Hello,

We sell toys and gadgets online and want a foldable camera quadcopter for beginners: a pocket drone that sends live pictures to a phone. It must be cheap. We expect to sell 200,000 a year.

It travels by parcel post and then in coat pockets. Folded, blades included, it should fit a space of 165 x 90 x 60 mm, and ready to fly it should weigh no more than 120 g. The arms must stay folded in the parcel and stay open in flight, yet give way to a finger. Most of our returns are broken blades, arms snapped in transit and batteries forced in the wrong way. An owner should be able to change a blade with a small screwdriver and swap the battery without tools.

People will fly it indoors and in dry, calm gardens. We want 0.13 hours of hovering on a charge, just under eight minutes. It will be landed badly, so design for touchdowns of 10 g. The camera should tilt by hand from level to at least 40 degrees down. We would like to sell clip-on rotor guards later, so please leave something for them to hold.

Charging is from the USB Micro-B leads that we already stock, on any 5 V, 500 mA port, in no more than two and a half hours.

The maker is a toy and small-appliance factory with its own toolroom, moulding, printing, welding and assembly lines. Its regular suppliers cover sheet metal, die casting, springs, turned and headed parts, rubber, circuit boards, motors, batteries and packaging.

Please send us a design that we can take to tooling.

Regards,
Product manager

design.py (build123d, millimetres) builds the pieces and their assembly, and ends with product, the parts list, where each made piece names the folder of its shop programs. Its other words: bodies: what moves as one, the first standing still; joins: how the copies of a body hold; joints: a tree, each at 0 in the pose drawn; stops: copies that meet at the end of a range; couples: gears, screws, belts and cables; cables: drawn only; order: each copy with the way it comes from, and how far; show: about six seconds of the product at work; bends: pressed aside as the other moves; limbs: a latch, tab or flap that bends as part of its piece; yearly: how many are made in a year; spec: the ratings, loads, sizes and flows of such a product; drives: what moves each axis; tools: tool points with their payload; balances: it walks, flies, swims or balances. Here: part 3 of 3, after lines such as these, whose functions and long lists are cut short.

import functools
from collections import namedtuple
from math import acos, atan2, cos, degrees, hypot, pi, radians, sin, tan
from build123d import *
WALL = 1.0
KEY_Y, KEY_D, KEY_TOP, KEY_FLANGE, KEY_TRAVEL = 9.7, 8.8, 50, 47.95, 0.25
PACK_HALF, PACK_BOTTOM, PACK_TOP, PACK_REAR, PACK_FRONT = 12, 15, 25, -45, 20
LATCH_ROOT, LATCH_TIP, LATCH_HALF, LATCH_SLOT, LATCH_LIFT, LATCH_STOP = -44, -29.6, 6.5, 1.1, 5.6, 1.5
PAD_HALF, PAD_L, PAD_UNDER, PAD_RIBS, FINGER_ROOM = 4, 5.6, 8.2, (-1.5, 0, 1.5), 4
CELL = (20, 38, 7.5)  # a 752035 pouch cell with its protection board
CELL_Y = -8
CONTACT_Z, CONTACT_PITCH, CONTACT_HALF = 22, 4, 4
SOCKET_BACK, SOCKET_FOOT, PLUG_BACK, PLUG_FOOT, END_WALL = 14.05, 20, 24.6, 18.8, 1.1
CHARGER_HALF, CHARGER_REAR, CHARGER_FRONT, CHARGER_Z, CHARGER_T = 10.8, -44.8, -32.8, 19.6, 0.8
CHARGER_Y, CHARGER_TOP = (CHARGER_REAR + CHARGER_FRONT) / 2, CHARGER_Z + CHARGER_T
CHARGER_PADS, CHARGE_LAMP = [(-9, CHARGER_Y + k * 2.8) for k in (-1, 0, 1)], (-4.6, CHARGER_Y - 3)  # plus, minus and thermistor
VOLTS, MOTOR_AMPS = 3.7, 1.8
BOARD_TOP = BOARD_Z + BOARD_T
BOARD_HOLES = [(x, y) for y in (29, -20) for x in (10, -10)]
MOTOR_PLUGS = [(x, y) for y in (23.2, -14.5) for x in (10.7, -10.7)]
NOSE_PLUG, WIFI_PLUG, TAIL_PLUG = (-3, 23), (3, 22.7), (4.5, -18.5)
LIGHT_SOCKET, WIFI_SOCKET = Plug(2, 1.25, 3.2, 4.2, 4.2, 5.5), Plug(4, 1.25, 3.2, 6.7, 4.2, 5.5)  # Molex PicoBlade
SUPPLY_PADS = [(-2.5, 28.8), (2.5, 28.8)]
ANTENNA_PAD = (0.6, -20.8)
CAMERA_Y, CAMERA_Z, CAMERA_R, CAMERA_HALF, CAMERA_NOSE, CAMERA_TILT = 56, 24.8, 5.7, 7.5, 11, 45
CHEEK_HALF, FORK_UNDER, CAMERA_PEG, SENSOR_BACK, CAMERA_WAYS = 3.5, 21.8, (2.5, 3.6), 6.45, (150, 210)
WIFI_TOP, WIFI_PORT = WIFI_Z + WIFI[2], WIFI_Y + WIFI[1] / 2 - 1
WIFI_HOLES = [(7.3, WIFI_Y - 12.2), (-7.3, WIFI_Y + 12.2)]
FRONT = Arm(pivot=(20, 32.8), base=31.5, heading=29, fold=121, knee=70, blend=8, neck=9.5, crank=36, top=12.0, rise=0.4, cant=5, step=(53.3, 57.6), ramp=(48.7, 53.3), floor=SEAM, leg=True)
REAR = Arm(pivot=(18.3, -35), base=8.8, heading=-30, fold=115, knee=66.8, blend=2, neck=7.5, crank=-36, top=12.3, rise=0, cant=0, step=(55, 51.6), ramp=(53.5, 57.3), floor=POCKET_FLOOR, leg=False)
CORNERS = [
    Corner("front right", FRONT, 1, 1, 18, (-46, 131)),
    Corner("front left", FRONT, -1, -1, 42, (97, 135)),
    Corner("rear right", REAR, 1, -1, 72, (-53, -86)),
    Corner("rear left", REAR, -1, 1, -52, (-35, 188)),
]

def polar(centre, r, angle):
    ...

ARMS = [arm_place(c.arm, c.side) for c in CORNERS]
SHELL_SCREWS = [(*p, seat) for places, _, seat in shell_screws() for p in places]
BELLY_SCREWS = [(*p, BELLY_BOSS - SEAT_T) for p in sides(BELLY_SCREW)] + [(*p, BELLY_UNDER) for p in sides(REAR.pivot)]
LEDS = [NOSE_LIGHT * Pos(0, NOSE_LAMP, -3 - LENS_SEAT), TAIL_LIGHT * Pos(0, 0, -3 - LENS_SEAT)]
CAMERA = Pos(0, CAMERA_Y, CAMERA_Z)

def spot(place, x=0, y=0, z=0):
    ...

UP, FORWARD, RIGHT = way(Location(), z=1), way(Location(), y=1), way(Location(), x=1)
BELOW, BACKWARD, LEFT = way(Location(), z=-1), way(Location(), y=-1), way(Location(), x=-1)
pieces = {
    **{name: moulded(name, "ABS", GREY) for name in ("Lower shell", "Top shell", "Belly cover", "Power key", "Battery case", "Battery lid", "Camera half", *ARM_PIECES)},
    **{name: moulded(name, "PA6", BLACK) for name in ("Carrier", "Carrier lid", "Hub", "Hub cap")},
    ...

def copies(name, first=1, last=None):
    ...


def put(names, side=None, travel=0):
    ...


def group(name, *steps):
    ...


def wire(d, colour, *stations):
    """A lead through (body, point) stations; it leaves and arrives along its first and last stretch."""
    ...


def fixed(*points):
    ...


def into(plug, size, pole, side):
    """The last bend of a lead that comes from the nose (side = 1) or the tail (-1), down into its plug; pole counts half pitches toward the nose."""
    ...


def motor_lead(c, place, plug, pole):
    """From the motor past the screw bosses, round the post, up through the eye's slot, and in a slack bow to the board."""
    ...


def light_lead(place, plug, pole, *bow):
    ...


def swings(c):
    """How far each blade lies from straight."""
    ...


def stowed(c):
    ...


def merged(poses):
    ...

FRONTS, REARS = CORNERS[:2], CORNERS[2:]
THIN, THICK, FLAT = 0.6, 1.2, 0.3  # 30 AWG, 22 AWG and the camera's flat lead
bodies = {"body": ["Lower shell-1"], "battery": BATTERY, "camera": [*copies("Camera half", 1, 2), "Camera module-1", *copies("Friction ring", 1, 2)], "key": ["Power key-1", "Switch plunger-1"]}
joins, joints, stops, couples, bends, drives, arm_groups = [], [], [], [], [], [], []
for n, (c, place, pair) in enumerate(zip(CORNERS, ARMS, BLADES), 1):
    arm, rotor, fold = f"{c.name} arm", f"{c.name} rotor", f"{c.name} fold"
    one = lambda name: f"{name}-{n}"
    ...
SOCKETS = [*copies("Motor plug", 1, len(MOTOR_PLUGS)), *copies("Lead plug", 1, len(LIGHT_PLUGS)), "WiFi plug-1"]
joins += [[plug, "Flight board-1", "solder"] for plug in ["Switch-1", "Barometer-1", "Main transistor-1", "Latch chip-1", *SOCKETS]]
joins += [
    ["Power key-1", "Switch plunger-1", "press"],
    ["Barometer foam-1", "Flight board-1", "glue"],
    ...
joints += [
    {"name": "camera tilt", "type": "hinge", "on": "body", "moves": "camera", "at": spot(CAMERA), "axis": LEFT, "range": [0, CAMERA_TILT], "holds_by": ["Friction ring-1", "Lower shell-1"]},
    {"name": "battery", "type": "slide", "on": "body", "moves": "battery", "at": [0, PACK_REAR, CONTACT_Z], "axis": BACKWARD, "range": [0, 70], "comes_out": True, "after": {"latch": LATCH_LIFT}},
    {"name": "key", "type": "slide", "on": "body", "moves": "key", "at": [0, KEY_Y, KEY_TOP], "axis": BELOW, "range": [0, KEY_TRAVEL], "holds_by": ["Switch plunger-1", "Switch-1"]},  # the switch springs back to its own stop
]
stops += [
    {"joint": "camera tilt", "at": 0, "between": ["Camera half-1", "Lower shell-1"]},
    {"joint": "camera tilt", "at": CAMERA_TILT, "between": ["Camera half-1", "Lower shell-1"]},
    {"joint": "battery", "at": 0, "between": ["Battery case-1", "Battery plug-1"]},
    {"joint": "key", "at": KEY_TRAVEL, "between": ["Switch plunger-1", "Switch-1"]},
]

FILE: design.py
order = [
    *arm_groups,
    group("board", put(["Flight board-1"]), put(["Switch-1", "Switch plunger-1"], UP, 6), put([*SOCKETS, "Barometer-1", "Main transistor-1", "Latch chip-1"], UP, 10), put(["Barometer foam-1"], UP, 5), put(["Power key-1"], UP, 8)),
    group("tail light", put(["Tail lens-1"]), put(["LED-2"], FORWARD, 8)),
    group("nose light", put(["Nose lens-1"]), put(["LED-1"], BACKWARD, 8)),
    group("top", put(["Top shell-1"]), put(["Light guide-1"], BELOW, 30), {"put": ["@tail light"], "path": [[0, 4, 0], [0, 0, -25]]}, {"put": ["@nose light"], "path": [[0, -3, 0], [0, 0, -15]]}),
    group("camera", put(["Camera half-1"]), put(["Camera module-1"], LEFT, 10), put(["Camera half-2"], LEFT, 10), put(["Friction ring-1"], RIGHT, 6), put(["Friction ring-2"], LEFT, 6)),
    group("belly", put(["Belly cover-1"]), put(["WiFi module-1"], UP, 20), put(copies("WiFi screw", 1, len(WIFI_HOLES)), UP, 8), put(["@camera"], UP, 10)),  # the flat lead is plugged in here
    group("charger", put(["Charge board-1"]), put(["USB socket-1"], UP, 5)),
    group("battery", put(["Battery case-1"]), put(["Cell-1", "Battery socket-1"], UP, 12), put(["@charger"], UP, 10), put(["Battery lid-1"], UP, 10)),
    put(["Lower shell-1"]),
    put(["@board"], UP, 25),
    put(copies("Board screw", 1, len(BOARD_HOLES)), UP, 20),
    put(["Battery plug-1"], BELOW, 20),  # it came through the deck on the board's leads, and is only seated now
    put(["@belly"], BELOW, 25),  # the WiFi lead goes up through the deck, and is plugged in from above
    put(copies("Belly screw", 1, len(BELLY_SCREWS)), BELOW, 20),
    put(copies("Camera screw", 1, 2), BELOW, 10),
    put(copies("Wave washer", 1, len(CORNERS)), UP, 15),
    *[put([f"@{c.name} arm"], UP, 40) for c in (*REARS, *FRONTS)],
    put(copies("Detent ring", 1, len(CORNERS)), UP, 10),  # pressed down over the posts, between the pips of the open arms
    put(["@top"], UP, 35),  # the lights are plugged in while it is held above
    put(copies("Shell screw", 1, len(SHELL_SCREWS)), BELOW, 30),
    put(copies("Hub", 1, len(CORNERS)), UP, 10),
    put([*copies("Blade A", 1, 4), *copies("Blade B", 1, 4)], UP, 8),
    put(copies("Hub cap", 1, len(CORNERS)), UP, 5),
    put(copies("Hub screw", 1, len(CORNERS)), UP, 8),
    put(["@battery"], BACKWARD, 70),
]
# Rails: VBAT, 3.7 V from the cell through its protection board, socket, plug and 22 AWG leads, 3.1 A hovering and 8 A at full power;
# +3V0, 40 mA from the board's regulator, for controller, gyro, barometer and radio;
# VBUS, 5 V 0.4 A from the pack's USB socket to its charger, which reads the cell's thermistor. The socket is covered while the pack is in the bay.
# Motors: 1.8 A each at full power from VBAT through the main transistor, switched by Q1 to Q4, on 30 AWG pairs into Motor plug-1 to 4; red or white is plus.
# A blocked motor would draw 6 A: the controller reads each one's 10 milliohm shunt, holds its mean current to 2 A, and cuts it after 0.2 s at that limit.
# Nose and tail lights: 15 mA each, on Lead plug-1 and 2.
# WiFi module: 0.25 A from VBAT through a high-side switch, ground, and the controller's serial lines for app and camera keys, on WiFi plug-1; it feeds the camera by the flat lead.
# Each press of the power key flips the latch chip, which VBAT feeds directly. The chip switches the main transistor without the controller;
# it also wakes and stops the controller, whose outputs then hold Q1 to Q4 off.
cables = [motor_lead(c, place, plug, pole) for c, place, plug in zip(CORNERS, ARMS, MOTOR_PLUGS) for pole in (1, -1)]
for pole, colour, (x, y) in zip((-1, 1), ("black", "red"), SUPPLY_PADS):
    tab = pole * CONTACT_PITCH / 2
    cables += [
        wire(THICK, colour, ("battery", (2 * tab, CELL_Y + CELL[1] / 2, CONTACT_Z)), ("battery", (2 * tab, SOCKET_BACK, CONTACT_Z))),
        wire(THICK, colour, *fixed((tab, PLUG_BACK, CONTACT_Z), *[(tab, *polar((y + 4, CONTACT_Z + 4), 4, a)) for a in (-90, -45, 0)],
                                  *[(x, *polar((y + 4, BOARD_TOP + 2), 4, a)) for a in range(0, 181, 45)], (x, y, BOARD_TOP))),
        # Both light leads lie in loops, so that the top shell lifts off
        light_lead(LEDS[0], NOSE_PLUG, pole, *[(*polar((4, 62), 3.5, a), 39.5) for a in (200, 270)], *[(*polar((5, 54.5), 4, a), 39.5) for a in (60, 0, -60)],
                   (0, 50.5, 39.5), *[(*polar((-6, 46.5), 4, a), 39.5) for a in (90, 150, 210)], (-4.5, 39, 39.5), (-3, 33, 40.3)),
        light_lead(LEDS[1], TAIL_PLUG, pole, (2, -26.5, 37), (7, -18, 42.5), *[(*polar((7, -9), 2.5, a), 42.5 - a / 180) for a in range(0, 181, 45)]),
    ]
for k, colour in enumerate(("red", "black", "yellow", "green")):  # WiFi module: plus, ground and the two serial lines, two by two
    x, up = 0.65 * (k % 2), 0.65 * (k // 2)
    z = WIFI_TOP + 0.4 + up
    run = [(6.7 + x, WIFI_PORT, z), (6.7 + x, 23, z), (4.1 + x, 28.5 - up, 14.6 + up / 2), (3.8 + x, 33 - up, 19.5), (3.8 + x, 37.6 - up, 25), (3.8 + x, 38.4 - up, 33), (3.5 + x, 34.5, 40.6 - up)]
    cables.append(wire(THIN, colour, *fixed(*run), *into(WIFI_PLUG, WIFI_SOCKET, 3 - 2 * k, 1)))
for k, (colour, (x, y)) in enumerate(zip(("red", "black", "white"), CHARGER_PADS)):  # from the charge board to the cell's protection board and thermistor
    z = CHARGER_TOP + 2 - 0.65 * k
    cables.append(wire(THIN, colour, *[("battery", p) for p in ((x, y, CHARGER_TOP), (x, y + 0.5, z - 0.4), (x, y + 2, z), (x, CHARGER_FRONT + 1, z), (x, CELL_Y - CELL[1] / 2, z))]))
cables += [
    wire(FLAT, "brown", *[("camera", spot(CAMERA, 0, *polar((0, 0), r, angle))) for r, angle in ((SENSOR_BACK, 0), (3, 0), (3.5, 210), (6.5, 210))],
         *fixed((0, 44, 23.8), (0, 36.5, 21.7), (0, 30, 16), (0, 23, WIFI_TOP + 0.7), (0, WIFI_PORT, WIFI_TOP + 0.7))),
    wire(THIN, "white", *fixed((*ANTENNA_PAD, BOARD_TOP), (*ANTENNA_PAD, 35), (-4, -18, 41), (-7, -10, 43), (-7, 2, 43))),  # quarter-wave aerial
]
straight = merged({f"{c.name} blade {k}": -swing} for c in CORNERS for k, swing in enumerate(swings(c), 1))
TURNS = 8
parked = {joint: value + 360 * TURNS * joint.endswith("rotor") for joint, value in merged(map(stowed, CORNERS)).items()}
show = [
    {"move": {"key": KEY_TRAVEL}, "seconds": 0.2},
    {"move": {"key": 0, "camera tilt": CAMERA_TILT}, "light": True, "seconds": 0.5},
    {"move": {**straight, **{f"{c.name} rotor": 360 for c in CORNERS}}, "seconds": 0.8},
    {"move": {f"{c.name} rotor": 360 * TURNS for c in CORNERS}, "seconds": 2.2, "steady": True},
    {"move": {**parked, "camera tilt": 0}, "seconds": 0.7},
    {"move": {f"{c.name} fold": REAR.fold for c in REARS}, "seconds": 0.9},
    {"move": {f"{c.name} fold": FRONT.fold for c in FRONTS}, "seconds": 0.9},
]
FULL_THRUST, LANDING = 0.5, 2.5  # N on each rotor, and on each leg in a landing of 10 g
loads = [{"on": hub, "newtons": FULL_THRUST, "way": UP} for hub in copies("Hub", 1, len(CORNERS))]
loads += [{"on": f"{c.name.capitalize()} cover-1", "newtons": LANDING, "way": UP, "at": spot(place, 4, 0, -FRONT.base)} for c, place in zip(FRONTS, ARMS)]

product = {
    "name": "Folding camera quadcopter",
    "yearly": 200000,
    "pieces": pieces,
    "bodies": bodies,
    "joins": joins,
    "joints": joints,
    "stops": stops,
    "couples": couples,
    "bends": bends,
    "limbs": [{"name": "latch", "of": "Battery case-1", "box": [[-LATCH_HALF - 0.5, LATCH_ROOT, PAD_UNDER - 1], [LATCH_HALF + 0.5, LATCH_TIP + 0.5, PACK_BOTTOM + WALL + 0.1]],
               "at": [0, LATCH_ROOT, PACK_BOTTOM + WALL / 2], "axis": [1, 0, 0], "range": [0, LATCH_LIFT]}],
    "drives": drives,
    "tools": [{"on": "Camera module-1", "at": spot(CAMERA, y=CAMERA_NOSE), "payload_kg": 0}],
    "balances": True,
    "cables": cables,
    "order": order,
    "show": show,
    "spec": {"grams": 96, "volts": VOLTS, "watts": 11.5, "run_hours": 0.13, "loads": loads},
}
